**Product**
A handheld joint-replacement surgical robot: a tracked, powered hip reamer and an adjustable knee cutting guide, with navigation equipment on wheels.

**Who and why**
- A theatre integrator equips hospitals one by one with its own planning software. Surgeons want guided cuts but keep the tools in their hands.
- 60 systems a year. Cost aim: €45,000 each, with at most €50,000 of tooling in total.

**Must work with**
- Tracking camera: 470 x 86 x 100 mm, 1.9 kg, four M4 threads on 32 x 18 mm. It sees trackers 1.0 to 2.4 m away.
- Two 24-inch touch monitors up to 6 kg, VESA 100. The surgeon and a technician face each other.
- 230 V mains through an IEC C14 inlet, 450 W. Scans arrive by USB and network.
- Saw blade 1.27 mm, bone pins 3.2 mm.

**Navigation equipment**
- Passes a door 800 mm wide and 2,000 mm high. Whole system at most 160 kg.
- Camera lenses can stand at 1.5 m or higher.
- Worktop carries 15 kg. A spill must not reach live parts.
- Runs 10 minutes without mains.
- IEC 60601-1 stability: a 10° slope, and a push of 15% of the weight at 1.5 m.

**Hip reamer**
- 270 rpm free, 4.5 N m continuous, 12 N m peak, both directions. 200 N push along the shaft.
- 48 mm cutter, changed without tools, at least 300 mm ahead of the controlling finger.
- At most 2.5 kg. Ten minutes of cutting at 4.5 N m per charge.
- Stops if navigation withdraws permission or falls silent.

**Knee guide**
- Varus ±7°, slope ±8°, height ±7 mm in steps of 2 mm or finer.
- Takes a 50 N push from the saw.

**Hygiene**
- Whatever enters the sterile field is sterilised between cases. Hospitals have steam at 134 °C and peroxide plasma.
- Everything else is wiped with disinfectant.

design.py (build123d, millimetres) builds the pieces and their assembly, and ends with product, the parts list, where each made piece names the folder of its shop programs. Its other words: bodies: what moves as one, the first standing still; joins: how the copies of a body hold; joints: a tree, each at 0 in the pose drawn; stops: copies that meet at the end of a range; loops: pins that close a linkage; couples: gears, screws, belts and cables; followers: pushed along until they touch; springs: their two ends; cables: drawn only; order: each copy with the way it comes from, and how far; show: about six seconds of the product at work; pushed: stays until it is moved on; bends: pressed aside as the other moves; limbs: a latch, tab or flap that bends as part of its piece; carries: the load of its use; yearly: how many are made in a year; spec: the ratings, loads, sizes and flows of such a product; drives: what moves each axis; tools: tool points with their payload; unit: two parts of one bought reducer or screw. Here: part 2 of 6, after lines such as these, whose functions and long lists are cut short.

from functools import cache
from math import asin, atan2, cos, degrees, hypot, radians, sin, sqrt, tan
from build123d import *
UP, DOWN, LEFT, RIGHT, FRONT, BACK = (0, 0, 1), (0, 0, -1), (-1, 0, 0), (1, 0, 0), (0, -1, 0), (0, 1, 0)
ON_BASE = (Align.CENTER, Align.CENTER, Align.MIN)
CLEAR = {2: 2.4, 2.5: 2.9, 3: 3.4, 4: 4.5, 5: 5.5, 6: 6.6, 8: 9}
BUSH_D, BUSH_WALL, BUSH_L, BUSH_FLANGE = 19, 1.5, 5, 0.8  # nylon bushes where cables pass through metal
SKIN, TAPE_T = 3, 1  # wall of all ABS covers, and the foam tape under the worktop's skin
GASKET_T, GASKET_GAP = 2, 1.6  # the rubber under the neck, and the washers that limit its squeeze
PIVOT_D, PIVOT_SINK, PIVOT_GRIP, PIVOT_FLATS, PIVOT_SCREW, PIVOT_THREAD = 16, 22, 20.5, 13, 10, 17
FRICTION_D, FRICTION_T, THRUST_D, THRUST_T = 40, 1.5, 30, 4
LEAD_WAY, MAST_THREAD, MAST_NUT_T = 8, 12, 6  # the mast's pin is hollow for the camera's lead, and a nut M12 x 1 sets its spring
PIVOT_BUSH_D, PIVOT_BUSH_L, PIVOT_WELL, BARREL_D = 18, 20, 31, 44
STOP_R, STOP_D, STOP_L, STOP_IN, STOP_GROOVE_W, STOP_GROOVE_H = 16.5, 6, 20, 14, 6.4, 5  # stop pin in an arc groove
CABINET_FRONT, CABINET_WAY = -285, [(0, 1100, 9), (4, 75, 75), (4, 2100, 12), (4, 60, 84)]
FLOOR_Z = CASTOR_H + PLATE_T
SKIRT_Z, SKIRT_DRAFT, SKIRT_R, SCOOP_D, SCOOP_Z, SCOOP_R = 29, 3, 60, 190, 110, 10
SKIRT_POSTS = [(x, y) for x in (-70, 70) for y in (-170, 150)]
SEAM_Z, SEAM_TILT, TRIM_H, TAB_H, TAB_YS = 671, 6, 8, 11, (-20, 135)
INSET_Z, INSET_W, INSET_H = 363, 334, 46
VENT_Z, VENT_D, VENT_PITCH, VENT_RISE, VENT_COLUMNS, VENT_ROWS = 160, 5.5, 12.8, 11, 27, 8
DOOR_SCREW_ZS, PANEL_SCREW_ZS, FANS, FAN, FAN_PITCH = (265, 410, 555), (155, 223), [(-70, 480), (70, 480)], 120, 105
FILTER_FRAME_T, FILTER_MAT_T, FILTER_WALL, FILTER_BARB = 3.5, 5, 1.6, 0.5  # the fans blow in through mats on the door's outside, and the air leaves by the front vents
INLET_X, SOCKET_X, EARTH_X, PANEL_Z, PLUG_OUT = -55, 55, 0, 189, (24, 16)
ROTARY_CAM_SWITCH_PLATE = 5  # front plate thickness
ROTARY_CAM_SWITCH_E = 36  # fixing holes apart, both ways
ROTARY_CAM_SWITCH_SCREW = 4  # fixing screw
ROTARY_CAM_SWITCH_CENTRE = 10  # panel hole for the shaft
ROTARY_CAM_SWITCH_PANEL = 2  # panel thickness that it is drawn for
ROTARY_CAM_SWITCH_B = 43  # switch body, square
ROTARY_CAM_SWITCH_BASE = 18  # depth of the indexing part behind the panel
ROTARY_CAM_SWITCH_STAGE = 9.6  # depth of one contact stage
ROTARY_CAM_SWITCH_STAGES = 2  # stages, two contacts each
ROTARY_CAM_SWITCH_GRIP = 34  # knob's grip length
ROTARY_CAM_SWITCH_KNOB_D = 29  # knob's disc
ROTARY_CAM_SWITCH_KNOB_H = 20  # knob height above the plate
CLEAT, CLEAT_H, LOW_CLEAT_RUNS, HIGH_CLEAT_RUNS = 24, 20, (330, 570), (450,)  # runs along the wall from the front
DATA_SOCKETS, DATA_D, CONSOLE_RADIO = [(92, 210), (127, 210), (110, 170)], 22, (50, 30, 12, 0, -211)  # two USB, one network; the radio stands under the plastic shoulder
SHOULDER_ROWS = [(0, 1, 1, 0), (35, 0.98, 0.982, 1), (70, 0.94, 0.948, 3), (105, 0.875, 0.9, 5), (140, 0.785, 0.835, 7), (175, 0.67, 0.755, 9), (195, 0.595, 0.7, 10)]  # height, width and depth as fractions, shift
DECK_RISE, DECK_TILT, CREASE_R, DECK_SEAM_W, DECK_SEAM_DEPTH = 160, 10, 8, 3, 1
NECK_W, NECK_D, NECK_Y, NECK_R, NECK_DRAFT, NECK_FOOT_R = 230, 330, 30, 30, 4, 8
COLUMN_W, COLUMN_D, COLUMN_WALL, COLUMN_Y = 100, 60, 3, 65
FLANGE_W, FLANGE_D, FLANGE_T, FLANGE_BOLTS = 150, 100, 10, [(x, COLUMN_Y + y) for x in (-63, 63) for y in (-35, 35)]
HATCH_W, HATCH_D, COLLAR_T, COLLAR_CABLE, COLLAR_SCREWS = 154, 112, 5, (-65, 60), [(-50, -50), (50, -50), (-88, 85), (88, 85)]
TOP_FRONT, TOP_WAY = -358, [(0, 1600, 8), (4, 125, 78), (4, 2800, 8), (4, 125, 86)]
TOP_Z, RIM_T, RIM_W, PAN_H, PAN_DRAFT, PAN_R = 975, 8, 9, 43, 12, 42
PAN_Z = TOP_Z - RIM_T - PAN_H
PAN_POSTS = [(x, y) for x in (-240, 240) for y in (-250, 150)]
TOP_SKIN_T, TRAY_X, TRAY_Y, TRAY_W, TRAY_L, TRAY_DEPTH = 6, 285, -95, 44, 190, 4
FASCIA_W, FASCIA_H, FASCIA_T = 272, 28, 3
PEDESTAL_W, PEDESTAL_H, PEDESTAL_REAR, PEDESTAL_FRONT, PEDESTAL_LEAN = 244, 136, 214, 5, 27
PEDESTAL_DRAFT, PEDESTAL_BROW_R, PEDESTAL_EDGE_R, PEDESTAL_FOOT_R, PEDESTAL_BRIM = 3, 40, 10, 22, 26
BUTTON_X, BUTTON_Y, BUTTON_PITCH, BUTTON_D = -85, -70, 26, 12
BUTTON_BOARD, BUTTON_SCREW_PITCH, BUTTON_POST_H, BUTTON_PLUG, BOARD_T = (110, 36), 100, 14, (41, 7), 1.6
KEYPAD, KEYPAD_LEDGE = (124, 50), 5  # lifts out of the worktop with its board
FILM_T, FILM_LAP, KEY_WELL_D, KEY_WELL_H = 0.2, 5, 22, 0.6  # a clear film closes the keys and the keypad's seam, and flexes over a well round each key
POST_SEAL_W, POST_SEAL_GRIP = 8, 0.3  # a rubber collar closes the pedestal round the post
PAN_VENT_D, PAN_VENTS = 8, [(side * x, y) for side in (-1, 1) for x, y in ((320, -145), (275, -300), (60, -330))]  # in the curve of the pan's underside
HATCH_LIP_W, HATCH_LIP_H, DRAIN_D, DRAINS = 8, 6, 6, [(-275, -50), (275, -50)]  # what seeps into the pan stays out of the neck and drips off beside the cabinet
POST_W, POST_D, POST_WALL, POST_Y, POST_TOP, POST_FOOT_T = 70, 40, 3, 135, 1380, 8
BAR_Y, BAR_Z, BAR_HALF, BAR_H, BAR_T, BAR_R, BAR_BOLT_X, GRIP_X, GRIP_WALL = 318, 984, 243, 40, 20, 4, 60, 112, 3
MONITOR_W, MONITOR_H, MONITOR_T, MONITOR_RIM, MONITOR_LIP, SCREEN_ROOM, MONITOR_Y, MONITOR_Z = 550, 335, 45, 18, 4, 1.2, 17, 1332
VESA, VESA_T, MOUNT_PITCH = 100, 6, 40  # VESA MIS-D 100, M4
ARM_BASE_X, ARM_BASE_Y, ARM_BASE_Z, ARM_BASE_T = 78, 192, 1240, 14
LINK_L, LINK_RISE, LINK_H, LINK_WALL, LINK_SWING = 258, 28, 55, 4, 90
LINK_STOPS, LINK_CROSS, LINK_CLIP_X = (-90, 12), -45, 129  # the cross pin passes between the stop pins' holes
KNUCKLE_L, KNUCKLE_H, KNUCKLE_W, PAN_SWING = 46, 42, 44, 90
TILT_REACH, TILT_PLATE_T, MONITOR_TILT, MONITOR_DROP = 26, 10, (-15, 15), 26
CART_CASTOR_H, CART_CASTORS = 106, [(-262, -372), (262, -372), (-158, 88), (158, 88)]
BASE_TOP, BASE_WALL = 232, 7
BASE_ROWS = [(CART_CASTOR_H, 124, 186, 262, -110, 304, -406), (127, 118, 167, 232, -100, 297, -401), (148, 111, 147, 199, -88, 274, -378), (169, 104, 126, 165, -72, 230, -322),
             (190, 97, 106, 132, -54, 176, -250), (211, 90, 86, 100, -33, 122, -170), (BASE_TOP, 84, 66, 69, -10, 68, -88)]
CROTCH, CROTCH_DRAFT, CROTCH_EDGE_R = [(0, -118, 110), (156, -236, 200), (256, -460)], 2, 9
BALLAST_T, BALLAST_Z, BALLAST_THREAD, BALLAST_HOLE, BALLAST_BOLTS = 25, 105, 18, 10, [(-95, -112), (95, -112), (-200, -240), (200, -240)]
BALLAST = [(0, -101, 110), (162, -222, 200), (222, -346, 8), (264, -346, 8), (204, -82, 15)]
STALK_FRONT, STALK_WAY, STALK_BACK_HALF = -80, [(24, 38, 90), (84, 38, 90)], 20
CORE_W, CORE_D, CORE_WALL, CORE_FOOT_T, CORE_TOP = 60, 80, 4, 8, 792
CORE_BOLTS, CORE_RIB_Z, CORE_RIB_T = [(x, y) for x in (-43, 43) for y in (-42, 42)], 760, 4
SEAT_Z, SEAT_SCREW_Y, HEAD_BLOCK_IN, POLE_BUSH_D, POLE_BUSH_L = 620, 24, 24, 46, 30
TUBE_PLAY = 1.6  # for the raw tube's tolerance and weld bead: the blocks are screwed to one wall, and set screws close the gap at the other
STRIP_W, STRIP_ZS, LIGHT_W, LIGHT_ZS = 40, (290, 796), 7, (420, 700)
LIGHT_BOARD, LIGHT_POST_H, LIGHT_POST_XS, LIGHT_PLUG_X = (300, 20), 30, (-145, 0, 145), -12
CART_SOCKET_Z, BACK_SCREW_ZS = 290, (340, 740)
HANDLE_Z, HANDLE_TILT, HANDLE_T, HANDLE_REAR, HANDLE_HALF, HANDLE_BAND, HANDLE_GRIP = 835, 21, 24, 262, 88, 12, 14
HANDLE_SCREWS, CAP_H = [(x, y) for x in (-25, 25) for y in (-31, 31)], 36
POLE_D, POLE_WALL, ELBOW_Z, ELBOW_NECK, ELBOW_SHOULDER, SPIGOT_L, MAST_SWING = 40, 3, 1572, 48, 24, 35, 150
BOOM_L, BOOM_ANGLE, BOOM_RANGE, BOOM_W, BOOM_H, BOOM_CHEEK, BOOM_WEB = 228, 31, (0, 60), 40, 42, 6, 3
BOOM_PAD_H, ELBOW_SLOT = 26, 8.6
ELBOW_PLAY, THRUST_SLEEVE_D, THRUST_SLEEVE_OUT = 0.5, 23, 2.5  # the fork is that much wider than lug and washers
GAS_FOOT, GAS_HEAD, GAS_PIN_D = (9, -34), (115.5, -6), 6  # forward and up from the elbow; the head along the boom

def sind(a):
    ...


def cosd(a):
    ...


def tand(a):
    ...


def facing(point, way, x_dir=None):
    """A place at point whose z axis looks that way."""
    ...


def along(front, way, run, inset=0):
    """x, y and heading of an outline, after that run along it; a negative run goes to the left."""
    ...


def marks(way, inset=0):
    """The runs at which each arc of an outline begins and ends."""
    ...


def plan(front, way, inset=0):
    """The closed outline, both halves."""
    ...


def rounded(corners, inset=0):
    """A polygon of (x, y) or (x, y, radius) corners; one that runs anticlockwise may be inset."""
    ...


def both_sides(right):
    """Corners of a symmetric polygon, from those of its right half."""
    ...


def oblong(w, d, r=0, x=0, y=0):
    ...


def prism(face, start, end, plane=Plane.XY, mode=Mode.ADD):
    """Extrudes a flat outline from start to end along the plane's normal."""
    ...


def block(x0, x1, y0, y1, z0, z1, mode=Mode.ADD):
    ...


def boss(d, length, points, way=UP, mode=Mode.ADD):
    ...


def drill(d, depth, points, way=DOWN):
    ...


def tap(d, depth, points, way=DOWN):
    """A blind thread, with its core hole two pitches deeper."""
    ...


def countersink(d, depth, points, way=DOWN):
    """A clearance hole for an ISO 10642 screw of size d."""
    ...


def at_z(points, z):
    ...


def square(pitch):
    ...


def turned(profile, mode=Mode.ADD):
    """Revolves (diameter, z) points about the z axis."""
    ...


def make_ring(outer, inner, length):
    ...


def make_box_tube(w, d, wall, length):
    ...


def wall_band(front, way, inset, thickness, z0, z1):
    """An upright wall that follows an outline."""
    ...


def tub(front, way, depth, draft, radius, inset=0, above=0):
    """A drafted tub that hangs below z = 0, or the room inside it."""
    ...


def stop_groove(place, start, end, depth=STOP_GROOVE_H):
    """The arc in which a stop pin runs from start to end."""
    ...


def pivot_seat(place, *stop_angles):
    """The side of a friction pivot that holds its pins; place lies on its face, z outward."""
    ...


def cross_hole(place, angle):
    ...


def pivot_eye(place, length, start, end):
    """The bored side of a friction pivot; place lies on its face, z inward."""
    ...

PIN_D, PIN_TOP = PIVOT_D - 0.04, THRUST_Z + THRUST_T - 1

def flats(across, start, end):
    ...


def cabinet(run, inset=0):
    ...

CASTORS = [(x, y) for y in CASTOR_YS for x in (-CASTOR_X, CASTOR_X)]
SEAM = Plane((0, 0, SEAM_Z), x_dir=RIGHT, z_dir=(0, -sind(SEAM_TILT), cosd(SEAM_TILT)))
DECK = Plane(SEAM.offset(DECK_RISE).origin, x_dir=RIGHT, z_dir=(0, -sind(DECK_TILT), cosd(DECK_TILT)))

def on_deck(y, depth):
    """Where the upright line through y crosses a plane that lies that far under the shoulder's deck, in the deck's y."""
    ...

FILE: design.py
def make_rotary_cam_switch_body():
    with BuildPart() as body:
        with Locations((0, 0, -ROTARY_CAM_SWITCH_PANEL - ROTARY_CAM_SWITCH_BASE / 2)):
            Box(ROTARY_CAM_SWITCH_B, ROTARY_CAM_SWITCH_B, ROTARY_CAM_SWITCH_BASE)
        fillet(body.edges().filter_by(Axis.Z), 4)
        for k in range(ROTARY_CAM_SWITCH_STAGES):
            z = -ROTARY_CAM_SWITCH_PANEL - ROTARY_CAM_SWITCH_BASE - k * ROTARY_CAM_SWITCH_STAGE
            with BuildSketch(Plane.XY.offset(z)):
                RectangleRounded(ROTARY_CAM_SWITCH_B - 3, ROTARY_CAM_SWITCH_B - 3, 2)
            extrude(amount=-0.6)
            with BuildSketch(Plane.XY.offset(z - 0.6)):
                RectangleRounded(ROTARY_CAM_SWITCH_B, ROTARY_CAM_SWITCH_B - 3, 2)
            extrude(amount=0.6 - ROTARY_CAM_SWITCH_STAGE)
            with Locations(*[(x * ROTARY_CAM_SWITCH_B / 2, y * ROTARY_CAM_SWITCH_B / 4, z - ROTARY_CAM_SWITCH_STAGE / 2) for x in (-1, 1) for y in (-1, 1)]):
                Box(9, 0.2 * ROTARY_CAM_SWITCH_B, ROTARY_CAM_SWITCH_STAGE - 2.6, mode=Mode.SUBTRACT)  # room for the wires
        with BuildSketch(Plane.XY.offset(-ROTARY_CAM_SWITCH_PANEL - ROTARY_CAM_SWITCH_BASE - ROTARY_CAM_SWITCH_STAGES * ROTARY_CAM_SWITCH_STAGE)):
            RectangleRounded(ROTARY_CAM_SWITCH_B - 6, ROTARY_CAM_SWITCH_B - 6, 3)
        extrude(amount=-2)
        with Locations((0, 0, -ROTARY_CAM_SWITCH_PANEL)):
            Cylinder(ROTARY_CAM_SWITCH_CENTRE / 2 - 2, 2 * ROTARY_CAM_SWITCH_PLATE + 1, mode=Mode.SUBTRACT)  # the shaft's socket
            with GridLocations(ROTARY_CAM_SWITCH_E, ROTARY_CAM_SWITCH_E, 2, 2):
                Cylinder(ROTARY_CAM_SWITCH_SCREW / 2 + 0.03, 24, mode=Mode.SUBTRACT)  # threads for the fixing screws, 12 deep
    return body.part


def make_rotary_cam_switch_knob():
    with BuildPart() as knob:
        with Locations((0, 0, ROTARY_CAM_SWITCH_PLATE + 1)):
            Cylinder(ROTARY_CAM_SWITCH_KNOB_D / 2, 4.6)
        with BuildSketch(Plane.XY.offset(ROTARY_CAM_SWITCH_PLATE + 3)):
            SlotOverall(ROTARY_CAM_SWITCH_GRIP, 0.27 * ROTARY_CAM_SWITCH_KNOB_D, rotation=90)
        extrude(amount=ROTARY_CAM_SWITCH_KNOB_H - 3, taper=3)
        fillet(knob.edges().group_by(Axis.Z)[-1], 1)
        with Locations((0, 0.3 * ROTARY_CAM_SWITCH_GRIP, ROTARY_CAM_SWITCH_PLATE + ROTARY_CAM_SWITCH_KNOB_H)):
            Box(1.2, 0.3 * ROTARY_CAM_SWITCH_GRIP, 0.8, mode=Mode.SUBTRACT)  # pointer line
        with Locations((0, 0, -ROTARY_CAM_SWITCH_PANEL / 2)):
            Cylinder(ROTARY_CAM_SWITCH_CENTRE / 2 - 2.1, 2 * ROTARY_CAM_SWITCH_PLATE + ROTARY_CAM_SWITCH_PANEL)  # shaft into the switch
    return knob.part


def make_socket():
    with BuildPart() as socket:
        turned([(0, -14), (16, -14), (16, 0), (20, 0), (20, 3), (15, 3), (15, 8), (12, 8), (12, 2), (0, 2)])
        block(-1, 1, 5, 6.5, 2, 8)  # key
    return socket.part


def make_data_socket(w, h):
    """A feed-through whose mouth has that size."""
    with BuildPart() as socket:
        turned([(0, -24), (DATA_D - 3, -24), (DATA_D - 3, -12), (DATA_D, -12), (DATA_D, 0), (DATA_D + 5, 0), (DATA_D + 5, 2), (DATA_D + 3, 3), (0, 3)])
        prism(oblong(w, h), -7, 3, mode=Mode.SUBTRACT)
    return socket.part


def make_console_radio():
    with BuildPart() as radio:
        prism(oblong(*CONSOLE_RADIO[:2], 4), 0, CONSOLE_RADIO[2])
    return radio.part


def make_plug():
    """Angled: its cable leaves toward -y."""
    with BuildPart() as plug:
        turned([(0, 2), (11.9, 2), (11.9, 8), (18, 8), (18, 24, 3), (0, 24)])
        block(-1.05, 1.05, 4.9, 6.5, 2, 8, Mode.SUBTRACT)
        boss(11, PLUG_OUT[0], [(0, 0, PLUG_OUT[1])], FRONT)
    return plug.part


def make_fan():
    with BuildPart() as fan:
        prism(oblong(FAN, FAN, 6), 0, 25)
        drill(FAN - 4.4, 25, [(0, 0, 25)])
        boss(42, 22, [(0, 0, 0)])
        with PolarLocations(38, 4):
            Box(42, 5, 3, align=ON_BASE)
        with PolarLocations(37, 7):
            with Locations(Pos(0, 0, 13) * Rot(30, 0, 0)):
                Box(36, 22, 1.5)
        drill(4.3, 25, at_z(square(FAN_PITCH), 25))
    return fan.part


def make_filter_frame():
    """Lies on z = 0; the cover's barbs catch under its edge."""
    with BuildPart() as frame:
        prism(oblong(FAN - 2, FAN - 2, 4), 0, 1.5)
        prism(oblong(FAN, FAN, 5), 1.5, FILTER_FRAME_T)
        drill(FAN - 6, FILTER_FRAME_T, [(0, 0, FILTER_FRAME_T)])
        countersink(4, FILTER_FRAME_T, at_z(square(FAN_PITCH), FILTER_FRAME_T))
    return frame.part


def make_filter_mat():
    with BuildPart() as mat:
        prism(oblong(FAN, FAN, 5), 0, FILTER_MAT_T)
    return mat.part


def make_filter_cover():
    """In the frame's coordinates."""
    inner, roof = FAN + 0.2, FILTER_FRAME_T + FILTER_MAT_T
    barb = rounded([(inner / 2, 0.3), (inner / 2, 1.5), (FAN / 2 - FILTER_BARB, 1.4), (FAN / 2 - FILTER_BARB, 1.2)])
    with BuildPart() as cover:
        prism(oblong(inner + 2 * FILTER_WALL, inner + 2 * FILTER_WALL, 5 + FILTER_WALL), 0.3, roof + FILTER_WALL)
        prism(oblong(inner, inner, 5), 0, roof, mode=Mode.SUBTRACT)
        with BuildSketch(Plane.XY.offset(roof)), GridLocations(29, 29, 4, 4):
            Rectangle(27, 27)
        extrude(amount=FILTER_WALL, mode=Mode.SUBTRACT)
        for k in range(4):
            prism(barb, -8, 8, Plane(Rot(0, 0, 90 * k) * Plane.XZ.location))
    return cover.part


# ---------------------------------------------------------------- console: covers
def skirt_body(inset=0, above=0):
    return tub(CABINET_FRONT, CABINET_WAY, FLOOR_Z - SKIRT_Z, SKIRT_DRAFT, SKIRT_R, inset, above)


def make_skirt():
    with BuildPart() as scoop:
        turned([(0, -FLOOR_Z), (SCOOP_D, -FLOOR_Z), (SCOOP_D, SCOOP_Z - FLOOR_Z, SCOOP_R), (0, SCOOP_Z - FLOOR_Z)])
    with BuildPart() as skirt:
        add(skirt_body())
        add(skirt_body(SKIN, 1), mode=Mode.SUBTRACT)
        with Locations(*CASTORS):
            add(scoop.part, mode=Mode.SUBTRACT)
        drill(CLEAR[5] + 1, SKIN + 1, at_z(SKIRT_POSTS, SKIRT_Z - FLOOR_Z), UP)
        split(bisect_by=Plane.XY.offset(-0.6), keep=Keep.BOTTOM)
    return skirt.part


SHELL_END = marks(CABINET_WAY, SKIN / 2)[-1][1] + 1
VENTS = [((c - (VENT_COLUMNS - 1) / 2) * VENT_PITCH, VENT_Z + r * VENT_RISE) for c in range(VENT_COLUMNS) for r in range(VENT_ROWS) if not (c in (0, VENT_COLUMNS - 1) and r in (0, VENT_ROWS - 1))]


def through_wall(run, z):
    x, y, heading = cabinet(run, SKIN / 2)
    return facing((x, y, z), (sind(heading), -cosd(heading), 0))


def port_window(play=0):
    end = (INSET_W - INSET_H) / 2
    with BuildPart() as window:
        with Locations(through_wall(-end, INSET_Z), through_wall(end, INSET_Z)):
            Cylinder(INSET_H / 2 - play, 40)
        x = cabinet(end, SKIN / 2)[0]
        block(-x, x, CABINET_FRONT - 5, CABINET_FRONT + 25, INSET_Z - INSET_H / 2 + play, INSET_Z + INSET_H / 2 - play)
    return window.part


def trim_line(y):
    """Height of the white shell's upper edge."""
    return SEAM_Z - TRIM_H - 0.5 + y * tand(SEAM_TILT)


TRIM_EDGE = [(-300, 0), (TAB_YS[0], 0), (TAB_YS[0] + 6, -TAB_H), (TAB_YS[1] - 6, -TAB_H), (TAB_YS[1], 0), (300, 0)]


def cabinet_wall(lower, upper):
    """The part of the cabinet's wall between two lines of (y, z), open at the back."""
    with BuildPart() as wall:
        add(wall_band(CABINET_FRONT, CABINET_WAY, 0, SKIN, 0, 800))
        prism(rounded(lower + upper[::-1]), -300, 300, Plane.YZ, Mode.INTERSECT)
        x = cabinet(SHELL_END, SKIN / 2)[0]
        block(-x, x, 200, 300, 0, 800, Mode.SUBTRACT)
    return wall.part


def make_shell():
    with BuildPart() as shell:
        add(cabinet_wall([(-300, FLOOR_Z + 0.3), (300, FLOOR_Z + 0.3)], [(y, trim_line(y) + dz) for y, dz in TRIM_EDGE]))
        add(port_window(), mode=Mode.SUBTRACT)
        with Locations(*[through_wall(run, z) for run, z in VENTS]):
            Cylinder(VENT_D / 2, 2 * SKIN, mode=Mode.SUBTRACT)
    return shell.part


def make_trim():
    return cabinet_wall([(y, trim_line(y) + dz + 0.1) for y, dz in TRIM_EDGE], [(y, trim_line(y) + TRIM_H) for y in (-300, 300)])


def make_port_cover():
    with BuildPart() as cover:
        add(wall_band(CABINET_FRONT, CABINET_WAY, 0, SKIN, INSET_Z - INSET_H, INSET_Z + INSET_H))
        add(port_window(0.1), mode=Mode.INTERSECT)
    return cover.part


def make_cleat():
    with BuildPart() as cleat:
        Box(CLEAT, CLEAT, CLEAT_H, align=ON_BASE)
        drill(CLEAR[6], CLEAT_H, [(0, 0, CLEAT_H)])
    return cleat.part


DECK_ON_SEAM = Plane(SEAM.location.inverse() * DECK.location)


@cache
def shoulder_body(inset=0, below=0):
    """In the plane of the seam: a dome that ends in the sloping deck, or the room inside it."""
    rows = [(-12, 1.004, 1.004, 0), *SHOULDER_ROWS]
    with BuildPart() as dome:
        sections = []
        for k, (height, wide, deep, shift) in enumerate(rows):
            a, b = rows[max(k - 1, 0)], rows[min(k + 1, len(rows) - 1)]
            lean = 270 * (a[1] + a[2] - b[1] - b[2]) / 2 / (b[0] - a[0])
            outline = plan(CABINET_FRONT, CABINET_WAY, inset * hypot(1, lean) / wide)
            sections.append(outline.transform_geometry(Matrix([[wide, 0, 0, 0], [0, deep / cosd(SEAM_TILT), 0, shift], [0, 0, 1, height], [0, 0, 0, 1]])))
        loft(sections)
        split(bisect_by=DECK_ON_SEAM.offset(-inset), keep=Keep.BOTTOM)
        fillet(dome.faces().filter_by(GeomType.PLANE).sort_by(Axis.Z)[-1].edges(), CREASE_R - inset)
        split(bisect_by=Plane.XY.offset(-below), keep=Keep.TOP)
    return dome.part


def hatch():
    return oblong(HATCH_W, HATCH_D, 12, 0, on_deck(COLUMN_Y, 0))


def deck_outline(inset):
    """In the deck's plane, so far inside the crease."""
    deck = DECK_ON_SEAM.to_local_coords(shoulder_body().faces().filter_by(GeomType.PLANE).sort_by(Axis.Z)[-1]).outer_wire()
    middle = deck.center(CenterOf.BOUNDING_BOX)
    inward = lambda u: (deck % u).cross(Vector(UP)) * (1 if (deck % u).cross(Vector(UP)).dot(middle - deck @ u) > 0 else -1)
    return Face(Wire([Edge.make_spline([deck @ (k / 72) + inward(k / 72) * inset for k in range(72)], periodic=True)]))


def make_shoulder():
    seam = deck_outline(1) - deck_outline(1 + DECK_SEAM_W)
    with BuildPart() as shoulder:
        add(shoulder_body())
        add(shoulder_body(SKIN, 10), mode=Mode.SUBTRACT)
        prism(seam, -DECK_SEAM_DEPTH, 1, DECK_ON_SEAM, Mode.SUBTRACT)
        prism(hatch(), -SKIN - 1, 1, DECK_ON_SEAM, Mode.SUBTRACT)
        drill(CLEAR[6], SKIN + 1, [DECK_ON_SEAM.from_local_coords(p) for p in COLLAR_SCREWS], -DECK_ON_SEAM.z_dir)
    return shoulder.part


NECK_TOP_Z = PAN_Z - 0.3
NECK_FLOOR = Plane(Pos(0, 0, -NECK_TOP_Z) * DECK.offset(GASKET_GAP).location)


def gasket_outline(margin=0):
    return oblong(NECK_W - 34 + 2 * margin, NECK_D - 44 + 2 * margin, 18, 0, on_deck(NECK_Y, 0))


def make_neck_gasket():
    with BuildPart() as gasket:
        prism(gasket_outline(), 0, GASKET_T)
        prism(hatch(), 0, GASKET_T, mode=Mode.SUBTRACT)
        drill(12.6, GASKET_T, at_z(COLLAR_SCREWS, GASKET_T))
    return gasket.part


def neck_body(inset=0, above=0):
    side = inset / cosd(NECK_DRAFT) - above * tand(NECK_DRAFT)
    with BuildPart() as neck:
        extrude(Pos(0, 0, above) * oblong(NECK_W - 2 * side, NECK_D - 2 * side, NECK_R - side, 0, NECK_Y), amount=-150, taper=NECK_DRAFT)
        split(bisect_by=NECK_FLOOR.offset(inset), keep=Keep.TOP)
        fillet(neck.faces().filter_by(GeomType.PLANE).sort_by(Axis.Z)[0].edges(), NECK_FOOT_R - inset)
    return neck.part


def make_neck_cover():
    with BuildPart() as neck:
        add(neck_body())
        add(neck_body(SKIN, 1), mode=Mode.SUBTRACT)
        prism(hatch(), -1, SKIN + 1, NECK_FLOOR, Mode.SUBTRACT)
        drill(CLEAR[6], SKIN + 1, [NECK_FLOOR.from_local_coords(p) for p in COLLAR_SCREWS], NECK_FLOOR.z_dir)
    return neck.part


# ---------------------------------------------------------------- console: worktop
def pan_body(inset=0, above=0):
    return tub(TOP_FRONT, TOP_WAY, PAN_H - 0.2, PAN_DRAFT, PAN_R, inset, above)


def make_worktop_pan():
    with BuildPart() as pan:
        add(pan_body())
        add(pan_body(SKIN, 1), mode=Mode.SUBTRACT)
        prism(pan_hatch(), -PAN_H, 0, mode=Mode.SUBTRACT)
        drill(CLEAR[6], 2 * SKIN, at_z(PAN_POSTS, -PAN_H), UP)
        drill(DRAIN_D, 2 * SKIN, at_z(DRAINS, -PAN_H), UP)
        drill(PAN_VENT_D, PAN_R, at_z(PAN_VENTS, -PAN_H), UP)
    return pan.part


def pan_hatch(margin=0):
    return oblong(HATCH_W + 2 * margin, HATCH_D + 2 * margin, 12 + margin, 0, COLUMN_Y)


def make_hatch_lip():
    with BuildPart() as lip:
        prism(pan_hatch(HATCH_LIP_W), 0, HATCH_LIP_H)
        prism(pan_hatch(), 0, HATCH_LIP_H, mode=Mode.SUBTRACT)
    return lip.part


def make_fascia():
    """The pale plate on the worktop's front."""
    with BuildPart() as fascia:
        add(tub(TOP_FRONT, TOP_WAY, PAN_H - 0.2, PAN_DRAFT, PAN_R, -FASCIA_T))
        add(pan_body(-0.1, 1), mode=Mode.SUBTRACT)
        prism(oblong(FASCIA_W, 2 * FASCIA_H, 9), 300, 400, Plane.XZ, Mode.INTERSECT)
    return fascia.part


BUTTON_XS = [BUTTON_X + k * BUTTON_PITCH for k in (-1, 0, 1)]
BUTTON_POSTS = [(k * BUTTON_SCREW_PITCH / 2, 0) for k in (-1, 1)]


def keypad_window(inset):
    return oblong(KEYPAD[0] - 2 * inset, KEYPAD[1] - 2 * inset, 8 - inset, BUTTON_X, BUTTON_Y)


def make_worktop_plate():
    """Carries the worktop; its edge is the pale rim."""
    with BuildPart() as plate:
        prism(plan(TOP_FRONT, TOP_WAY), 0, RIM_T)
        prism(rounded(both_sides([(BAR_BOLT_X + 35, 270), (BAR_BOLT_X + 20, BAR_Y + BAR_T / 2 + 3, 10)])), 0, RIM_T)
        for x, y, w, d in [(x, y, 130, 150) for x in (-150, 0, 150) for y in (-225,)] + [(x, y, 130, 130) for x in (-245, 245) for y in (60,)] + [(150, -80, 130, 100)]:
            prism(oblong(w, d, 20, x, y), 0, RIM_T, mode=Mode.SUBTRACT)  # lightening windows
        prism(oblong(COLUMN_W - 30, COLUMN_D - 24, 10, 0, COLUMN_Y), 0, RIM_T, mode=Mode.SUBTRACT)
        prism(keypad_window(KEYPAD_LEDGE), 0, RIM_T, mode=Mode.SUBTRACT)
        drill(CLEAR[8], RIM_T, at_z(FLANGE_BOLTS + [(x, BAR_Y) for x in (-BAR_BOLT_X, BAR_BOLT_X)], RIM_T))
        drill(5, RIM_T, at_z(PAN_POSTS, RIM_T))
    return plate.part


PEDESTAL_BRIM_SIZE = (PEDESTAL_W + 2 * PEDESTAL_BRIM, PEDESTAL_REAR - PEDESTAL_FRONT + 2 * PEDESTAL_BRIM)
PEDESTAL_Y = (PEDESTAL_REAR + PEDESTAL_FRONT) / 2


def make_worktop_tape():
    w, d = PEDESTAL_BRIM_SIZE
    with BuildPart() as tape:
        prism(plan(TOP_FRONT, TOP_WAY, RIM_W + 1), 0, TAPE_T)
        prism(oblong(w - 58, d - 48, 12, 0, PEDESTAL_Y), 0, TAPE_T, mode=Mode.SUBTRACT)
        prism(keypad_window(KEYPAD_LEDGE), 0, TAPE_T, mode=Mode.SUBTRACT)
    return tape.part


def make_worktop_skin():
    w, d = PEDESTAL_BRIM_SIZE
    with BuildPart() as skin:
        prism(plan(TOP_FRONT, TOP_WAY, RIM_W), 0, TOP_SKIN_T)
        chamfer(skin.faces().sort_by(Axis.Z)[-1].edges(), 3)
        prism(oblong(w + 4, d + 4, 4, 0, PEDESTAL_Y), TOP_SKIN_T - SKIN, TOP_SKIN_T, mode=Mode.SUBTRACT)
        prism(oblong(w - 60, d - 50, 12, 0, PEDESTAL_Y), 0, TOP_SKIN_T, mode=Mode.SUBTRACT)
        for x in (-TRAY_X, TRAY_X):
            prism(oblong(TRAY_W, TRAY_L, 20, x, TRAY_Y), TOP_SKIN_T - TRAY_DEPTH, TOP_SKIN_T, mode=Mode.SUBTRACT)
        prism(keypad_window(-0.4), 0, TOP_SKIN_T, mode=Mode.SUBTRACT)
    return skin.part


def make_keypad():
    """Lies flush in the worktop's skin; the button board hangs on its posts."""
    with BuildPart() as keypad:
        prism(oblong(*KEYPAD, 8), 0, TOP_SKIN_T)
        boss(8, BUTTON_POST_H, at_z(BUTTON_POSTS, 0), DOWN)
        drill(2.2, 10, at_z(BUTTON_POSTS, -BUTTON_POST_H), UP)
        for d, depth in ((BUTTON_D + 0.8, TOP_SKIN_T), (KEY_WELL_D, KEY_WELL_H)):
            drill(d, depth, [(x - BUTTON_X, 0, TOP_SKIN_T) for x in BUTTON_XS])
    return keypad.part


def make_keypad_film():
    with BuildPart() as film:
        prism(keypad_window(-FILM_LAP), 0, FILM_T)
    return film.part


def pedestal_body(inset=0, brim=0):
    """Stands on z = 0, the worktop's face, with its brim below."""
    w, d = PEDESTAL_BRIM_SIZE
    high, low = PEDESTAL_H - inset, -inset
    front = lambda z: PEDESTAL_FRONT + inset / cosd(PEDESTAL_LEAN) + z * tand(PEDESTAL_LEAN)
    rear = lambda z: PEDESTAL_REAR - inset - z * tand(PEDESTAL_DRAFT)
    side = lambda z: PEDESTAL_W / 2 - inset - z * tand(PEDESTAL_DRAFT)
    with BuildPart() as body:
        prism(rounded([(front(low), low), (rear(low), low), (rear(high), high), (front(high), high, PEDESTAL_BROW_R - inset)]), -w, w, Plane.YZ)
        prism(rounded(both_sides([(side(low), low), (side(high), high)])), -400, 400, Plane.XZ, Mode.INTERSECT)
        fillet([e for e in body.edges() if e.center().Z > 1 and not (e.length > 200 and e.center().Y < POST_Y)], PEDESTAL_EDGE_R - inset)
        prism(oblong(w + 2 * brim, d + 2 * brim, 0, 0, PEDESTAL_Y), -SKIN - brim, low)
        fillet(body.faces().filter_by(Plane.XY).sort_by(Axis.Z)[1].inner_wires()[0].edges(), PEDESTAL_FOOT_R + inset)
    return body.part


def make_pedestal():
    with BuildPart() as pedestal:
        add(pedestal_body())
        add(pedestal_body(SKIN, 10), mode=Mode.SUBTRACT)
        prism(oblong(POST_W + 2, POST_D + 2, 5, 0, POST_Y), PEDESTAL_H - 10, PEDESTAL_H, mode=Mode.SUBTRACT)
    return pedestal.part


def make_post_seal():
    with BuildPart() as seal:
        for out, mode in ((POST_SEAL_W, Mode.ADD), (-POST_SEAL_GRIP, Mode.SUBTRACT)):
            prism(oblong(POST_W + 2 * out, POST_D + 2 * out, 1.5 * POST_WALL + out), 0, GASKET_T, mode=mode)
    return seal.part


def make_button_board():
    with BuildPart() as board:
        prism(oblong(*BUTTON_BOARD, 2), 0, BOARD_T)
        drill(3.2, BOARD_T, at_z(BUTTON_POSTS, BOARD_T))
        drill(2, BOARD_T, [(x - BUTTON_X, y, BOARD_T) for x in BUTTON_XS for y in (-4.5, 4.5)])  # for the switches' pegs
    return board.part


BUTTON_BOARD_Z = TOP_Z + TAPE_T - BUTTON_POST_H - BOARD_T


def make_push_button():
    height = BUTTON_POST_H + TOP_SKIN_T
    with BuildPart() as button:
        Box(12, 12, 4, align=ON_BASE)
        turned([(0, 4), (6, 4), (6, height - 9), (BUTTON_D, height - 9), (BUTTON_D, height, 1.5), (0, height)])
    return button.part


def make_handle_bar():
    with BuildPart() as bar:
        prism(oblong(BAR_T, BAR_H, BAR_R, 0, BAR_H / 2), -BAR_HALF, BAR_HALF, Plane.YZ)
        tap(8, 16, [(x, 0, 0) for x in (-BAR_BOLT_X, BAR_BOLT_X)], UP)
    return bar.part


def make_handle_grip():
    with BuildPart() as grip:
        prism(oblong(BAR_T + 2 * GRIP_WALL, BAR_H + 2 * GRIP_WALL, BAR_R + GRIP_WALL), 0, BAR_HALF - GRIP_X + 4)
        fillet(grip.faces().sort_by(Axis.Z)[-1].edges(), 5)
        prism(oblong(BAR_T + 0.3, BAR_H + 0.3, BAR_R), 0, BAR_HALF - GRIP_X, mode=Mode.SUBTRACT)
    return grip.part


def make_bar_spacer():
    return make_ring(18, 9, BAR_Z - TOP_Z)


# ---------------------------------------------------------------- console: post, monitors and their arm
POST_Z = TOP_Z + POST_FOOT_T
MOUNT_ZS = (MONITOR_Z - MOUNT_PITCH / 2, MONITOR_Z + MOUNT_PITCH / 2)

ARM_BOLTS = [(x, ARM_BASE_Z - drop) for x in (-18, 18) for drop in (14, 60)]
POST_ENTRY_Z, POST_CABLE_Z, ARM_CABLE_Z, POST_ACCESS_D = 1033, 1260, 1203, 12
POST_BOLTS = [(5, [(0, POST_D / 2, z - POST_Z) for z in MOUNT_ZS], FRONT), (6, [(x, -POST_D / 2, z - POST_Z) for x, z in ARM_BOLTS], BACK)]  # their heads pass through the first wall
SPACER_L = POST_Y - POST_D / 2 - MONITOR_Y - MONITOR_T - VESA_T


def make_post_foot():
    front, rear = COLUMN_Y - FLANGE_D / 2, POST_Y + POST_D / 2 + 14
    with BuildPart() as foot:
        prism(oblong(FLANGE_W + 6, rear - front, 10, 0, (front + rear) / 2), 0, POST_FOOT_T)
        prism(oblong(COLUMN_W - 30, COLUMN_D - 24, 10, 0, COLUMN_Y), 0, POST_FOOT_T, mode=Mode.SUBTRACT)
        drill(CLEAR[8], POST_FOOT_T, at_z(FLANGE_BOLTS, POST_FOOT_T))
    return foot.part


def make_post():
    with BuildPart() as post:
        add(make_box_tube(POST_W, POST_D, POST_WALL, POST_TOP - POST_Z))
        for d, points, way in POST_BOLTS:
            drill(CLEAR[d], POST_D, points, way)
            drill(POST_ACCESS_D, POST_WALL, points, way)
        drill(BUSH_D, POST_WALL, [(0, -POST_D / 2, z - POST_Z) for z in (POST_ENTRY_Z, POST_CABLE_Z)], BACK)
        drill(BUSH_D, POST_WALL, [(0, POST_D / 2, ARM_CABLE_Z - POST_Z)], FRONT)
    return post.part


def make_post_plug():
    with BuildPart() as plug:
        prism(oblong(POST_W, POST_D, 1.5 * POST_WALL), 0, 4)
        prism(oblong(POST_W - 2 * POST_WALL, POST_D - 2 * POST_WALL, 2), -12, 0)
        prism(oblong(POST_W - 10, POST_D - 10, 2), -12, 0, mode=Mode.SUBTRACT)
    return plug.part


def make_monitor_spacer():
    with BuildPart() as spacer:
        Box(40, 60, SPACER_L, align=ON_BASE)
        drill(CLEAR[5], SPACER_L, [(0, y, SPACER_L) for y in (-MOUNT_PITCH / 2, MOUNT_PITCH / 2)])
    return spacer.part


def make_vesa_plate():
    with BuildPart() as plate:
        prism(oblong(VESA + 18, VESA + 18, 9), 0, VESA_T)
        drill(CLEAR[4], VESA_T, at_z(square(VESA), VESA_T))
        drill(5, VESA_T, [(0, y, VESA_T) for y in (-MOUNT_PITCH / 2, MOUNT_PITCH / 2)])
    return plate.part


def screen_outline(room=0):
    """The case's white lip stands round the glass."""
    return oblong(MONITOR_W - 2 * (MONITOR_LIP - room), MONITOR_H - 2 * (MONITOR_LIP - room), 8 - MONITOR_LIP + room)


def make_monitor_case():
    """Its mounting face lies on z = 0, its screen toward -z, its top toward +y."""
    with BuildPart() as case:
        prism(oblong(MONITOR_W, MONITOR_H, 8), -MONITOR_T, MONITOR_RIM - MONITOR_T)
        prism(screen_outline(SCREEN_ROOM), -MONITOR_T, 2 - MONITOR_T, mode=Mode.SUBTRACT)
        loft([Pos(0, 0, MONITOR_RIM - MONITOR_T) * oblong(MONITOR_W, MONITOR_H, 8), Pos(0, 0, -9) * oblong(MONITOR_W - 50, MONITOR_H - 40, 24), oblong(MONITOR_W - 170, MONITOR_H - 90, 40)])
        boss(14, 4, [(x, 108, -1) for x in (-88, 88)])
        drill(4, 10, at_z(square(VESA), 0))
    return case.part


def make_monitor_screen():
    with BuildPart() as screen:
        prism(screen_outline(), -MONITOR_T, 2 - MONITOR_T)
        prism(oblong(MONITOR_W - 22, MONITOR_H - 38, 0, 0, 6), -MONITOR_T, 0.4 - MONITOR_T, mode=Mode.SUBTRACT)
    return screen.part


def make_arm_base():
    """About the arm's first pivot; its back lies on the post."""
    back, r = POST_Y + POST_D / 2 - ARM_BASE_Y, BARREL_D / 2
    with BuildPart() as base:
        prism(rounded([(-r, back), (r, back), (r, r, r - 1), (-r, r, r - 1)]), -28, 0)
        block(-ARM_BASE_X - 30, r, back, back + ARM_BASE_T, -72, 0)
        drill(6, ARM_BASE_T, [(x - ARM_BASE_X, back, z - ARM_BASE_Z) for x, z in ARM_BOLTS], BACK)
        drill(BUSH_D, ARM_BASE_T, [(-ARM_BASE_X, back, ARM_CABLE_Z - ARM_BASE_Z)], BACK)
        pivot_seat(Location(), 180 - LINK_SWING)
        cross_hole(Location(), 0)
    return base.part


def link_trough():
    return oblong(LINK_L - BARREL_D - 12, BARREL_D - 2 * LINK_WALL, 12, LINK_L / 2)


def make_arm_link():
    r, top = BARREL_D / 2, LINK_RISE + LINK_H
    with BuildPart() as link:
        prism(rounded([(-r, 0), (r + 12, 0, 100), (LINK_L - r - 12, LINK_RISE, 100), (LINK_L + r, LINK_RISE), (LINK_L + r, top), (LINK_L - r - 12, top, 100), (r + 12, LINK_H, 100), (-r, LINK_H)]), -r, r, Plane.XZ)
        prism(oblong(LINK_L + BARREL_D, BARREL_D, r - 0.5, LINK_L / 2), 0, top, mode=Mode.INTERSECT)
        prism(link_trough(), 0, LINK_H - LINK_WALL, mode=Mode.SUBTRACT)  # cable trough
        pivot_eye(Location(), LINK_H, -LINK_SWING, LINK_SWING)
        pivot_seat(Pos(LINK_L, 0, top), *LINK_STOPS)
        cross_hole(Pos(LINK_L, 0, top), LINK_CROSS)
    return link.part


KNUCKLE_SIDE = facing((KNUCKLE_L, KNUCKLE_W / 2, KNUCKLE_H / 2), BACK, RIGHT)


def make_knuckle():
    """Pans about z and carries a tilt pivot on its side; one serves the camera, one the rear monitor."""
    r = KNUCKLE_H / 2
    with BuildPart() as knuckle:
        prism(rounded([(0, 0), (KNUCKLE_L + r, 0, r - 0.5), (KNUCKLE_L + r, KNUCKLE_H, r - 0.5), (0, KNUCKLE_H)]), -KNUCKLE_W / 2, KNUCKLE_W / 2, Plane.XZ)
        boss(KNUCKLE_W, KNUCKLE_H, [(0, 0, 0)])
        pivot_eye(Location(), KNUCKLE_H, -PAN_SWING, PAN_SWING)
        pivot_seat(KNUCKLE_SIDE, 180)
        cross_hole(KNUCKLE_SIDE, 90)
    return knuckle.part


def tilt_cheek(y0, y1, swing):
    """In the pivot's frame: x forward, z along the pivot from the knuckle's side."""
    r = KNUCKLE_H / 2
    below = [(TILT_REACH, -r, 8.5), (TILT_REACH, y0)] if y0 < -r else []
    prism(rounded([(-r, -r, r - 0.5), *below, (TILT_REACH + TILT_PLATE_T, y0), (TILT_REACH + TILT_PLATE_T, y1), (TILT_REACH, y1), (TILT_REACH, r, 8.5), (-r, r, r - 0.5)]), FRICTION_T, FRICTION_T + PIVOT_GRIP)
    block(TILT_REACH, TILT_REACH + TILT_PLATE_T, y0, y1, -KNUCKLE_W, FRICTION_T + PIVOT_GRIP)
    pivot_eye(Pos(0, 0, FRICTION_T), PIVOT_GRIP, 180 - swing[1], 180 - swing[0])


MONITOR_BRACKET_YS, MONITOR_SCREW_SINK = (MONITOR_DROP - MOUNT_PITCH / 2, MONITOR_DROP + MOUNT_PITCH / 2), 3.5


def make_monitor_bracket():
    with BuildPart() as bracket:
        tilt_cheek(-KNUCKLE_H / 2, MONITOR_BRACKET_YS[1] + 10, MONITOR_TILT)
        holes = [(TILT_REACH, y, -KNUCKLE_W / 2) for y in MONITOR_BRACKET_YS]
        drill(CLEAR[5], TILT_PLATE_T, holes, RIGHT)
        drill(10, MONITOR_SCREW_SINK, holes, RIGHT)
    return bracket.part


# ---------------------------------------------------------------- camera cart: base and column
def base_outline(row, inset=0):
    _, back, half, waist_x, waist_y, toe_x, toe_y = row
    return rounded(both_sides([(toe_x, toe_y, 38), (waist_x, waist_y, 1.5 * waist_x), (half, back, 36)]), inset)


def crotch(outset=0):
    """The hollow between the front legs."""
    with BuildPart() as hollow:
        loft([Pos(0, outset / cosd(40) + z * tand(CROTCH_DRAFT) / cosd(40), CART_CASTOR_H + z) * rounded(both_sides([(x + (outset + z * tand(CROTCH_DRAFT)) * 0.5 * bool(x), *rest) for x, *rest in CROTCH])) for z in (-20, 150)], ruled=True)
    return hollow.part


@cache
def base_body():
    with BuildPart() as body:
        loft([Pos(0, 0, row[0]) * base_outline(row) for row in BASE_ROWS])
        add(crotch(), mode=Mode.SUBTRACT)
        fillet([e for e in body.edges(Select.NEW) if e.geom_type == GeomType.BSPLINE and e.center().Z > CART_CASTOR_H + 1], CROTCH_EDGE_R)
    return body.part


@cache
def base_room():
    with BuildPart() as room:
        loft([Pos(0, 0, row[0] - BASE_WALL) * base_outline(row, BASE_WALL - 1) for row in BASE_ROWS])
        add(crotch(BASE_WALL + 1), mode=Mode.SUBTRACT)
        split(bisect_by=Plane.XY.offset(BASE_TOP - 2 * BASE_WALL), keep=Keep.BOTTOM)
        with Locations(*at_z(CART_CASTORS, CART_CASTOR_H - 10)):
            Cone(17, 24, 90, align=ON_BASE, mode=Mode.SUBTRACT)
        with Locations(*at_z(BALLAST_BOLTS, BALLAST_Z + BALLAST_T)):
            Cone(10, 14, 100, align=ON_BASE, mode=Mode.SUBTRACT)
    return room.part


def base_casting():
    with BuildPart() as casting:
        add(base_body())
        add(base_room(), mode=Mode.SUBTRACT)
    return casting.part


def make_cart_base():
    with BuildPart() as base:
        add(base_casting())
        tap(12, 16, at_z(CART_CASTORS, CART_CASTOR_H), UP)
        tap(8, BALLAST_THREAD, at_z(BALLAST_BOLTS, BALLAST_Z + BALLAST_T), UP)
        drill(8, 2 * BASE_WALL + 1, at_z(CORE_BOLTS, BASE_TOP))
    return base.part


def make_ballast():
    with BuildPart() as plate:
        prism(rounded(both_sides(BALLAST)), 0, BALLAST_T)
        drill(BALLAST_HOLE, BALLAST_T, at_z(BALLAST_BOLTS, BALLAST_T))
    return plate.part


def stalk(inset=0):
    return plan(STALK_FRONT, STALK_WAY, inset)


CORE_Z = BASE_TOP + CORE_FOOT_T
HANDLE = Plane((0, 0, HANDLE_Z), x_dir=RIGHT, z_dir=(0, -sind(HANDLE_TILT), cosd(HANDLE_TILT)))
LIGHT_Z = sum(LIGHT_ZS) / 2
LIGHT_POST_ZS = [LIGHT_Z + x for x in LIGHT_POST_XS]
BLOCK_SCREWS = [(y, z) for y in (-SEAT_SCREW_Y, SEAT_SCREW_Y) for z in (SEAT_Z - PIVOT_GRIP / 2, CORE_TOP - HEAD_BLOCK_IN / 2)]
CORE_CABLE_Z = 375


def make_core_foot():
    with BuildPart() as foot:
        prism(stalk(SKIN + 0.3), 0, CORE_FOOT_T)
        prism(oblong(CORE_W - 20, CORE_D - 20, 8), 0, CORE_FOOT_T, mode=Mode.SUBTRACT)
        drill(CLEAR[8], CORE_FOOT_T, at_z(CORE_BOLTS, CORE_FOOT_T))
    return foot.part


def make_core_rib():
    with BuildPart() as rib:
        prism(stalk(SKIN + 0.3), 0, CORE_RIB_T)
        prism(oblong(CORE_W + TUBE_PLAY, CORE_D + TUBE_PLAY, CORE_WALL, TUBE_PLAY / 2 - 0.05, TUBE_PLAY / 2 - 0.05), 0, CORE_RIB_T, mode=Mode.SUBTRACT)  # it lies on two walls
        drill(15, CORE_RIB_T, at_z(CORE_BOLTS, CORE_RIB_T))  # for the bolts and their driver
    return rib.part


def make_core():
    with BuildPart() as core:
        add(make_box_tube(CORE_W, CORE_D, CORE_WALL, CORE_TOP - CORE_Z))
        drill(CLEAR[5], CORE_WALL, [(-CORE_W / 2, y, z - CORE_Z) for y, z in BLOCK_SCREWS], RIGHT)
        drill(5, CORE_WALL, [(CORE_W / 2, y, z - CORE_Z) for y, z in BLOCK_SCREWS], LEFT)
        drill(3, CORE_WALL, [(0, -CORE_D / 2, z - CORE_Z) for z in LIGHT_POST_ZS], BACK)
        drill(4, CORE_WALL, [(0, CORE_D / 2, z - CORE_Z) for z in BACK_SCREW_ZS], FRONT)
        drill(BUSH_D, CORE_WALL, [(0, -CORE_D / 2, CORE_CABLE_Z - CORE_Z)], BACK)
        drill(BUSH_D, CORE_WALL, [(0, CORE_D / 2, CART_SOCKET_Z - CORE_Z)], FRONT)
    return core.part


PLUG_XS = (CORE_WALL - CORE_W / 2, CORE_W / 2 - CORE_WALL - TUBE_PLAY)


def core_plug():
    return oblong(PLUG_XS[1] - PLUG_XS[0], CORE_D - 2 * CORE_WALL - 2 * TUBE_PLAY, 6, sum(PLUG_XS) / 2)


def side_holes(z):
    """The threads by which the core's left wall holds a block."""
    return [(PLUG_XS[0], y, z) for y in (-SEAT_SCREW_Y, SEAT_SCREW_Y)]


def make_mast_seat():
    """The pole's foot turns on this block; z = 0 is its top."""
    with BuildPart() as seat:
        prism(core_plug(), -PIVOT_GRIP, 0)
        pivot_eye(facing((0, 0, 0), DOWN, BACK), PIVOT_GRIP, -MAST_SWING, MAST_SWING)
        tap(5, 9.5, side_holes(-PIVOT_GRIP / 2), RIGHT)
    return seat.part


HEAD_SLOPE = Plane(Pos(0, 0, -CORE_TOP) * HANDLE.location)
BUSH_KEEPER = (0, -POLE_BUSH_D / 2 - 4, -HEAD_BLOCK_IN)  # a screw whose washer keeps the bush in


def make_head_block():
    """Closes the core, carries the pole's bush and, on its slope, the handle; z = 0 is the core's top."""
    with BuildPart() as head:
        prism(core_plug(), -HEAD_BLOCK_IN, 0)
        prism(oblong(CORE_W, CORE_D, 3), 0, 70)
        split(bisect_by=HEAD_SLOPE, keep=Keep.BOTTOM)
        drill(POLE_D + 2, 120, [(0, 0, -HEAD_BLOCK_IN)], UP)
        drill(POLE_BUSH_D, POLE_BUSH_L, [(0, 0, -HEAD_BLOCK_IN)], UP)
        tap(5, 9.5, side_holes(-HEAD_BLOCK_IN / 2), RIGHT)
        tap(4, 9, [BUSH_KEEPER], UP)
        tap(5, 13, [HEAD_SLOPE.from_local_coords(p) for p in HANDLE_SCREWS], -HEAD_SLOPE.z_dir)
    return head.part


POLE_BUSH = [(POLE_D + 0.4, 0), (POLE_BUSH_D + 0.1, 0), (POLE_BUSH_D + 0.1, POLE_BUSH_L - 1), (POLE_BUSH_D - 1, POLE_BUSH_L), (POLE_D + 1.4, POLE_BUSH_L), (POLE_D + 0.4, POLE_BUSH_L - 0.5)]


def make_pole_bush():
    with BuildPart() as bush:
        turned(POLE_BUSH)
    return bush.part


def stalk_line(y):
    """Height of the column shell's upper edge."""
    return HANDLE_Z - 0.7 + y * tand(HANDLE_TILT)


def strip_outline(play=0):
    return oblong(STRIP_W - 2 * play, STRIP_ZS[1] - STRIP_ZS[0] - 2 * play, 10 - play, 0, sum(STRIP_ZS) / 2)


def light_outline(play=0):
    return oblong(LIGHT_W - 2 * play, LIGHT_ZS[1] - LIGHT_ZS[0] - 2 * play, 3 - play, 0, LIGHT_Z)


STALK_END = marks(STALK_WAY, SKIN / 2)[-1][1] + STALK_WAY[0][0] - STALK_BACK_HALF


def make_column_shell():
    with BuildPart() as shell:
        add(wall_band(STALK_FRONT, STALK_WAY, 0, SKIN, BASE_TOP + 0.1, 1000))
        middle = [along(STALK_FRONT, STALK_WAY, (STALK_END + 2) * k / 40, SKIN / 2) for k in range(-40, 41)]
        rims = [Edge.make_spline([(x + out * sind(heading), y - out * cosd(heading), stalk_line(y)) for x, y, heading in middle]) for out in (-SKIN, SKIN)]
        extrude(Face.make_surface_from_curves(*rims), amount=250, dir=UP, mode=Mode.SUBTRACT)
        block(-STALK_BACK_HALF, STALK_BACK_HALF, 0, 100, 0, 1000, Mode.SUBTRACT)
        prism(strip_outline(), 70, 90, Plane.XZ, Mode.SUBTRACT)
    return shell.part


def make_column_back():
    top = stalk_line(-STALK_FRONT - SKIN)
    with BuildPart() as back:
        prism(oblong(2 * STALK_BACK_HALF - 0.6, top - BASE_TOP - 0.5, 1, 0, (top + BASE_TOP + 0.5) / 2), 0, SKIN)
        drill(CLEAR[4], SKIN, [(0, z, SKIN) for z in BACK_SCREW_ZS])
        drill(16.2, SKIN, [(0, CART_SOCKET_Z, SKIN)])
    return back.part


def make_back_spacer():
    return make_ring(10, CLEAR[4], -STALK_FRONT - SKIN - CORE_D / 2)


def make_column_strip():
    with BuildPart() as strip:
        prism(strip_outline(0.1), 0, SKIN)
        prism(light_outline(), 0, SKIN, mode=Mode.SUBTRACT)
    return strip.part


def make_light_guide():
    with BuildPart() as guide:
        prism(light_outline(0.1), 0, SKIN)
    return guide.part


def make_light_board():
    with BuildPart() as board:
        prism(oblong(*LIGHT_BOARD, 2), 0, BOARD_T)
        drill(3.2, BOARD_T, [(x, 0, BOARD_T) for x in LIGHT_POST_XS])
    return board.part


HANDLE_NOSE = STALK_FRONT / cosd(HANDLE_TILT)


def handle_opening(inset=0):
    half, rear = HANDLE_HALF - HANDLE_BAND - inset, HANDLE_REAR - HANDLE_BAND - inset
    return rounded(both_sides([(half - 14, 100 + inset, 16), (half, rear, 32 - inset)]))


def make_cart_handle():
    """In its own sloping plane: a lid on the column that runs out into the loop."""
    with BuildPart() as handle:
        prism(rounded(both_sides([(60, HANDLE_NOSE - 3, 38), (HANDLE_HALF, HANDLE_REAR, 44)])), 0, HANDLE_T)
        fillet(handle.faces().sort_by(Axis.Z)[-1].edges(), 4)
        prism(handle_opening(), 0, HANDLE_T, mode=Mode.SUBTRACT)
        prism(oblong(POLE_D + 4, POLE_D + 17, 21, 0, HANDLE_T / 2 * tand(HANDLE_TILT)), 0, HANDLE_T, mode=Mode.SUBTRACT)
        drill(CLEAR[5], HANDLE_T, at_z(HANDLE_SCREWS, HANDLE_T))
        drill(10, 6, at_z(HANDLE_SCREWS, HANDLE_T))
    return handle.part


def make_cart_grip():
    """The dark lining of the loop."""
    with BuildPart() as grip:
        prism(handle_opening(0.1), 0, HANDLE_T + 3)
        half, rear = HANDLE_HALF - HANDLE_BAND, HANDLE_REAR - HANDLE_BAND
        prism(rounded(both_sides([(half - 19, 90), (half - HANDLE_GRIP, rear - HANDLE_GRIP, 20)])), 0, HANDLE_T + 3, mode=Mode.SUBTRACT)
        block(-100, 100, 80, 120, 0, HANDLE_T + 3, Mode.SUBTRACT)
    return grip.part


def cap_body(inset=0):
    lean = tand(HANDLE_TILT)
    rows = [(0, 0), (0.35, 1), (0.62, 4), (0.85, 11), (1, 24)]
    with BuildPart() as cap:
        loft([Pos(0, (HANDLE_T + f * CAP_H) * lean - 4, f * (CAP_H - inset)) * oblong(120 - 2 * (i + inset), 168 - 2 * (i + inset), 42 - i / 2 - inset) for f, i in rows])
    return cap.part


def make_column_cap():
    """In the handle's plane; the pole passes through its top."""
    pole = Plane((0, HANDLE_T * tand(HANDLE_TILT), 0), z_dir=(0, sind(HANDLE_TILT), cosd(HANDLE_TILT)))
    with BuildPart() as cap:
        add(cap_body())
        add(cap_body(SKIN), mode=Mode.SUBTRACT)
        drill(POLE_D + 0.8, 80, [pole.offset(10).origin], pole.z_dir)
    return cap.part


# ---------------------------------------------------------------- camera cart: mast and head
POLE_FOOT_T = 20
POLE_Z, POLE_TOP = SEAT_Z + FRICTION_T + POLE_FOOT_T, ELBOW_Z - ELBOW_NECK
POLE_PIN_D, FOOT_PIN_L = 5, 12  # the foot's pin stops short of the lead
POLE_BORE = POLE_D - 2 * POLE_WALL
SPIGOT_D = POLE_BORE - 0.4  # bonded and pinned in the pole
POLE_FOOT_H = POLE_FOOT_T + SPIGOT_L
POLE_FOOT = [(LEAD_WAY, 0), (BARREL_D - 1, 0), (BARREL_D, 0.5), (BARREL_D, POLE_FOOT_T), (SPIGOT_D, POLE_FOOT_T), (SPIGOT_D, POLE_FOOT_H - 1), (POLE_BORE - 2, POLE_FOOT_H), (LEAD_WAY + 20, POLE_FOOT_H), (LEAD_WAY, POLE_FOOT_H - 6)]  # a funnel for the lead's plug
POLE_PIN_ZS = (22, POLE_TOP - POLE_Z - 22)


def make_pole():
    with BuildPart() as pole:
        add(make_ring(POLE_D, POLE_BORE, POLE_TOP - POLE_Z))
        for z, length in zip(POLE_PIN_ZS, (FOOT_PIN_L, POLE_D)):
            drill(POLE_PIN_D, length, [(-POLE_D / 2, 0, z)], RIGHT)
    return pole.part


def make_pole_foot():
    with BuildPart() as foot:
        turned(POLE_FOOT)
        pivot_seat(facing((0, 0, 0), DOWN, BACK), 0)
        drill(POLE_PIN_D, FOOT_PIN_L + 0.5, [(-POLE_D / 2, 0, POLE_FOOT_T + POLE_PIN_ZS[0])], RIGHT)
    return foot.part


SIDE = Plane((0, 0, 0), x_dir=FRONT, z_dir=LEFT)  # sketches on it read (forward, up)
BOOM_GAP = BOOM_W - 2 * BOOM_CHEEK
LUG_HALF = BOOM_GAP / 2 - FRICTION_T
ELBOW_CABLE_Y, ELBOW_STOP = 11, -115  # the stop pin's angle from the boom's length
ELBOW_STOP_AT = (BOOM_W / 2, -STOP_R * cosd(ELBOW_STOP), STOP_R * sind(ELBOW_STOP))
AXLE_HEAD_D, AXLE_HEAD_T, AXLE_FLATS, AXLE_L = 22, 2.5, 19, BOOM_W - 1
ELBOW_AXLE = [(0, -AXLE_HEAD_T), (AXLE_HEAD_D - 1, -AXLE_HEAD_T), (AXLE_HEAD_D, 0.5 - AXLE_HEAD_T), (AXLE_HEAD_D, 0), (PIN_D, 0), (PIN_D, AXLE_L - 0.8), (PIN_D - 1.6, AXLE_L), (0, AXLE_L)]


def make_elbow_axle():
    """Its screw draws the left cheek and the thrust sleeve onto the elbow's two friction washers, so the fork needn't bend."""
    with BuildPart() as axle:
        turned(ELBOW_AXLE)
        flats(AXLE_FLATS, -AXLE_HEAD_T, 0)
        tap(PIVOT_SCREW, PIVOT_THREAD, [(0, 0, AXLE_L)])
    return axle.part


THRUST_SLEEVE_L = ELBOW_PLAY + BOOM_CHEEK + THRUST_SLEEVE_OUT
THRUST_SLEEVE = [(PIVOT_D, 0), (THRUST_SLEEVE_D - 0.7, 0), (THRUST_SLEEVE_D - 0.05, 0.3), (THRUST_SLEEVE_D - 0.05, THRUST_SLEEVE_L - 0.5), (THRUST_SLEEVE_D - 1, THRUST_SLEEVE_L), (PIVOT_D, THRUST_SLEEVE_L)]


def make_thrust_sleeve():
    """It slides in the boom's right cheek."""
    with BuildPart() as sleeve:
        turned(THRUST_SLEEVE)
    return sleeve.part


def make_elbow():
    """About the elbow's axis."""
    r = POLE_D / 2
    with BuildPart() as elbow:
        prism(rounded([(-r, -ELBOW_SHOULDER), (r, -ELBOW_SHOULDER), (r, r, r - 0.1), (-r, r, r - 0.1)]), -LUG_HALF, LUG_HALF - ELBOW_PLAY, Plane.YZ)
        prism(oblong(POLE_D, POLE_D, 12), -ELBOW_NECK, -ELBOW_SHOULDER)
        boss(SPIGOT_D, SPIGOT_L, [(0, 0, -ELBOW_NECK)], DOWN)
        block(-ELBOW_SLOT / 2, ELBOW_SLOT / 2, -r, r, -ELBOW_SHOULDER, r, Mode.SUBTRACT)
        prism(rounded([(-ELBOW_SLOT / 2, 0), (-ELBOW_SLOT / 2, GAS_FOOT[1] - 9, 4.2), (ELBOW_SLOT / 2, GAS_FOOT[1] - 9, 4.2), (ELBOW_SLOT / 2, 0)]), 0, r, Plane.XZ, Mode.SUBTRACT)
        drill(PIVOT_BUSH_D, POLE_D, [(-r, 0, 0)], RIGHT)
        drill(GAS_PIN_D, POLE_D, [(-r, -GAS_FOOT[0], GAS_FOOT[1])], RIGHT)
        drill(POLE_PIN_D, POLE_D, [(-r, 0, -ELBOW_NECK - POLE_PIN_ZS[0])], RIGHT)
        drill(LEAD_WAY, ELBOW_NECK + SPIGOT_L - ELBOW_SHOULDER, [(0, ELBOW_CABLE_Y, -ELBOW_NECK - SPIGOT_L)], UP)
        stop_groove(SIDE.offset(-LUG_HALF).location, ELBOW_STOP + BOOM_RANGE[0], ELBOW_STOP + BOOM_RANGE[1], 2 * LUG_HALF)
    return elbow.part


BOOM_TIP = Pos(0, -BOOM_L, 0) * Rot(BOOM_ANGLE, 0, 0)  # level when the boom stands as drawn
BOOM_PAD = BOOM_TIP * facing((0, 0, -BOOM_PAD_H / 2), DOWN, FRONT)
BOOM_NOTCH = BARREL_D / 2 + 6
CHANNEL_END = BOOM_L - 58
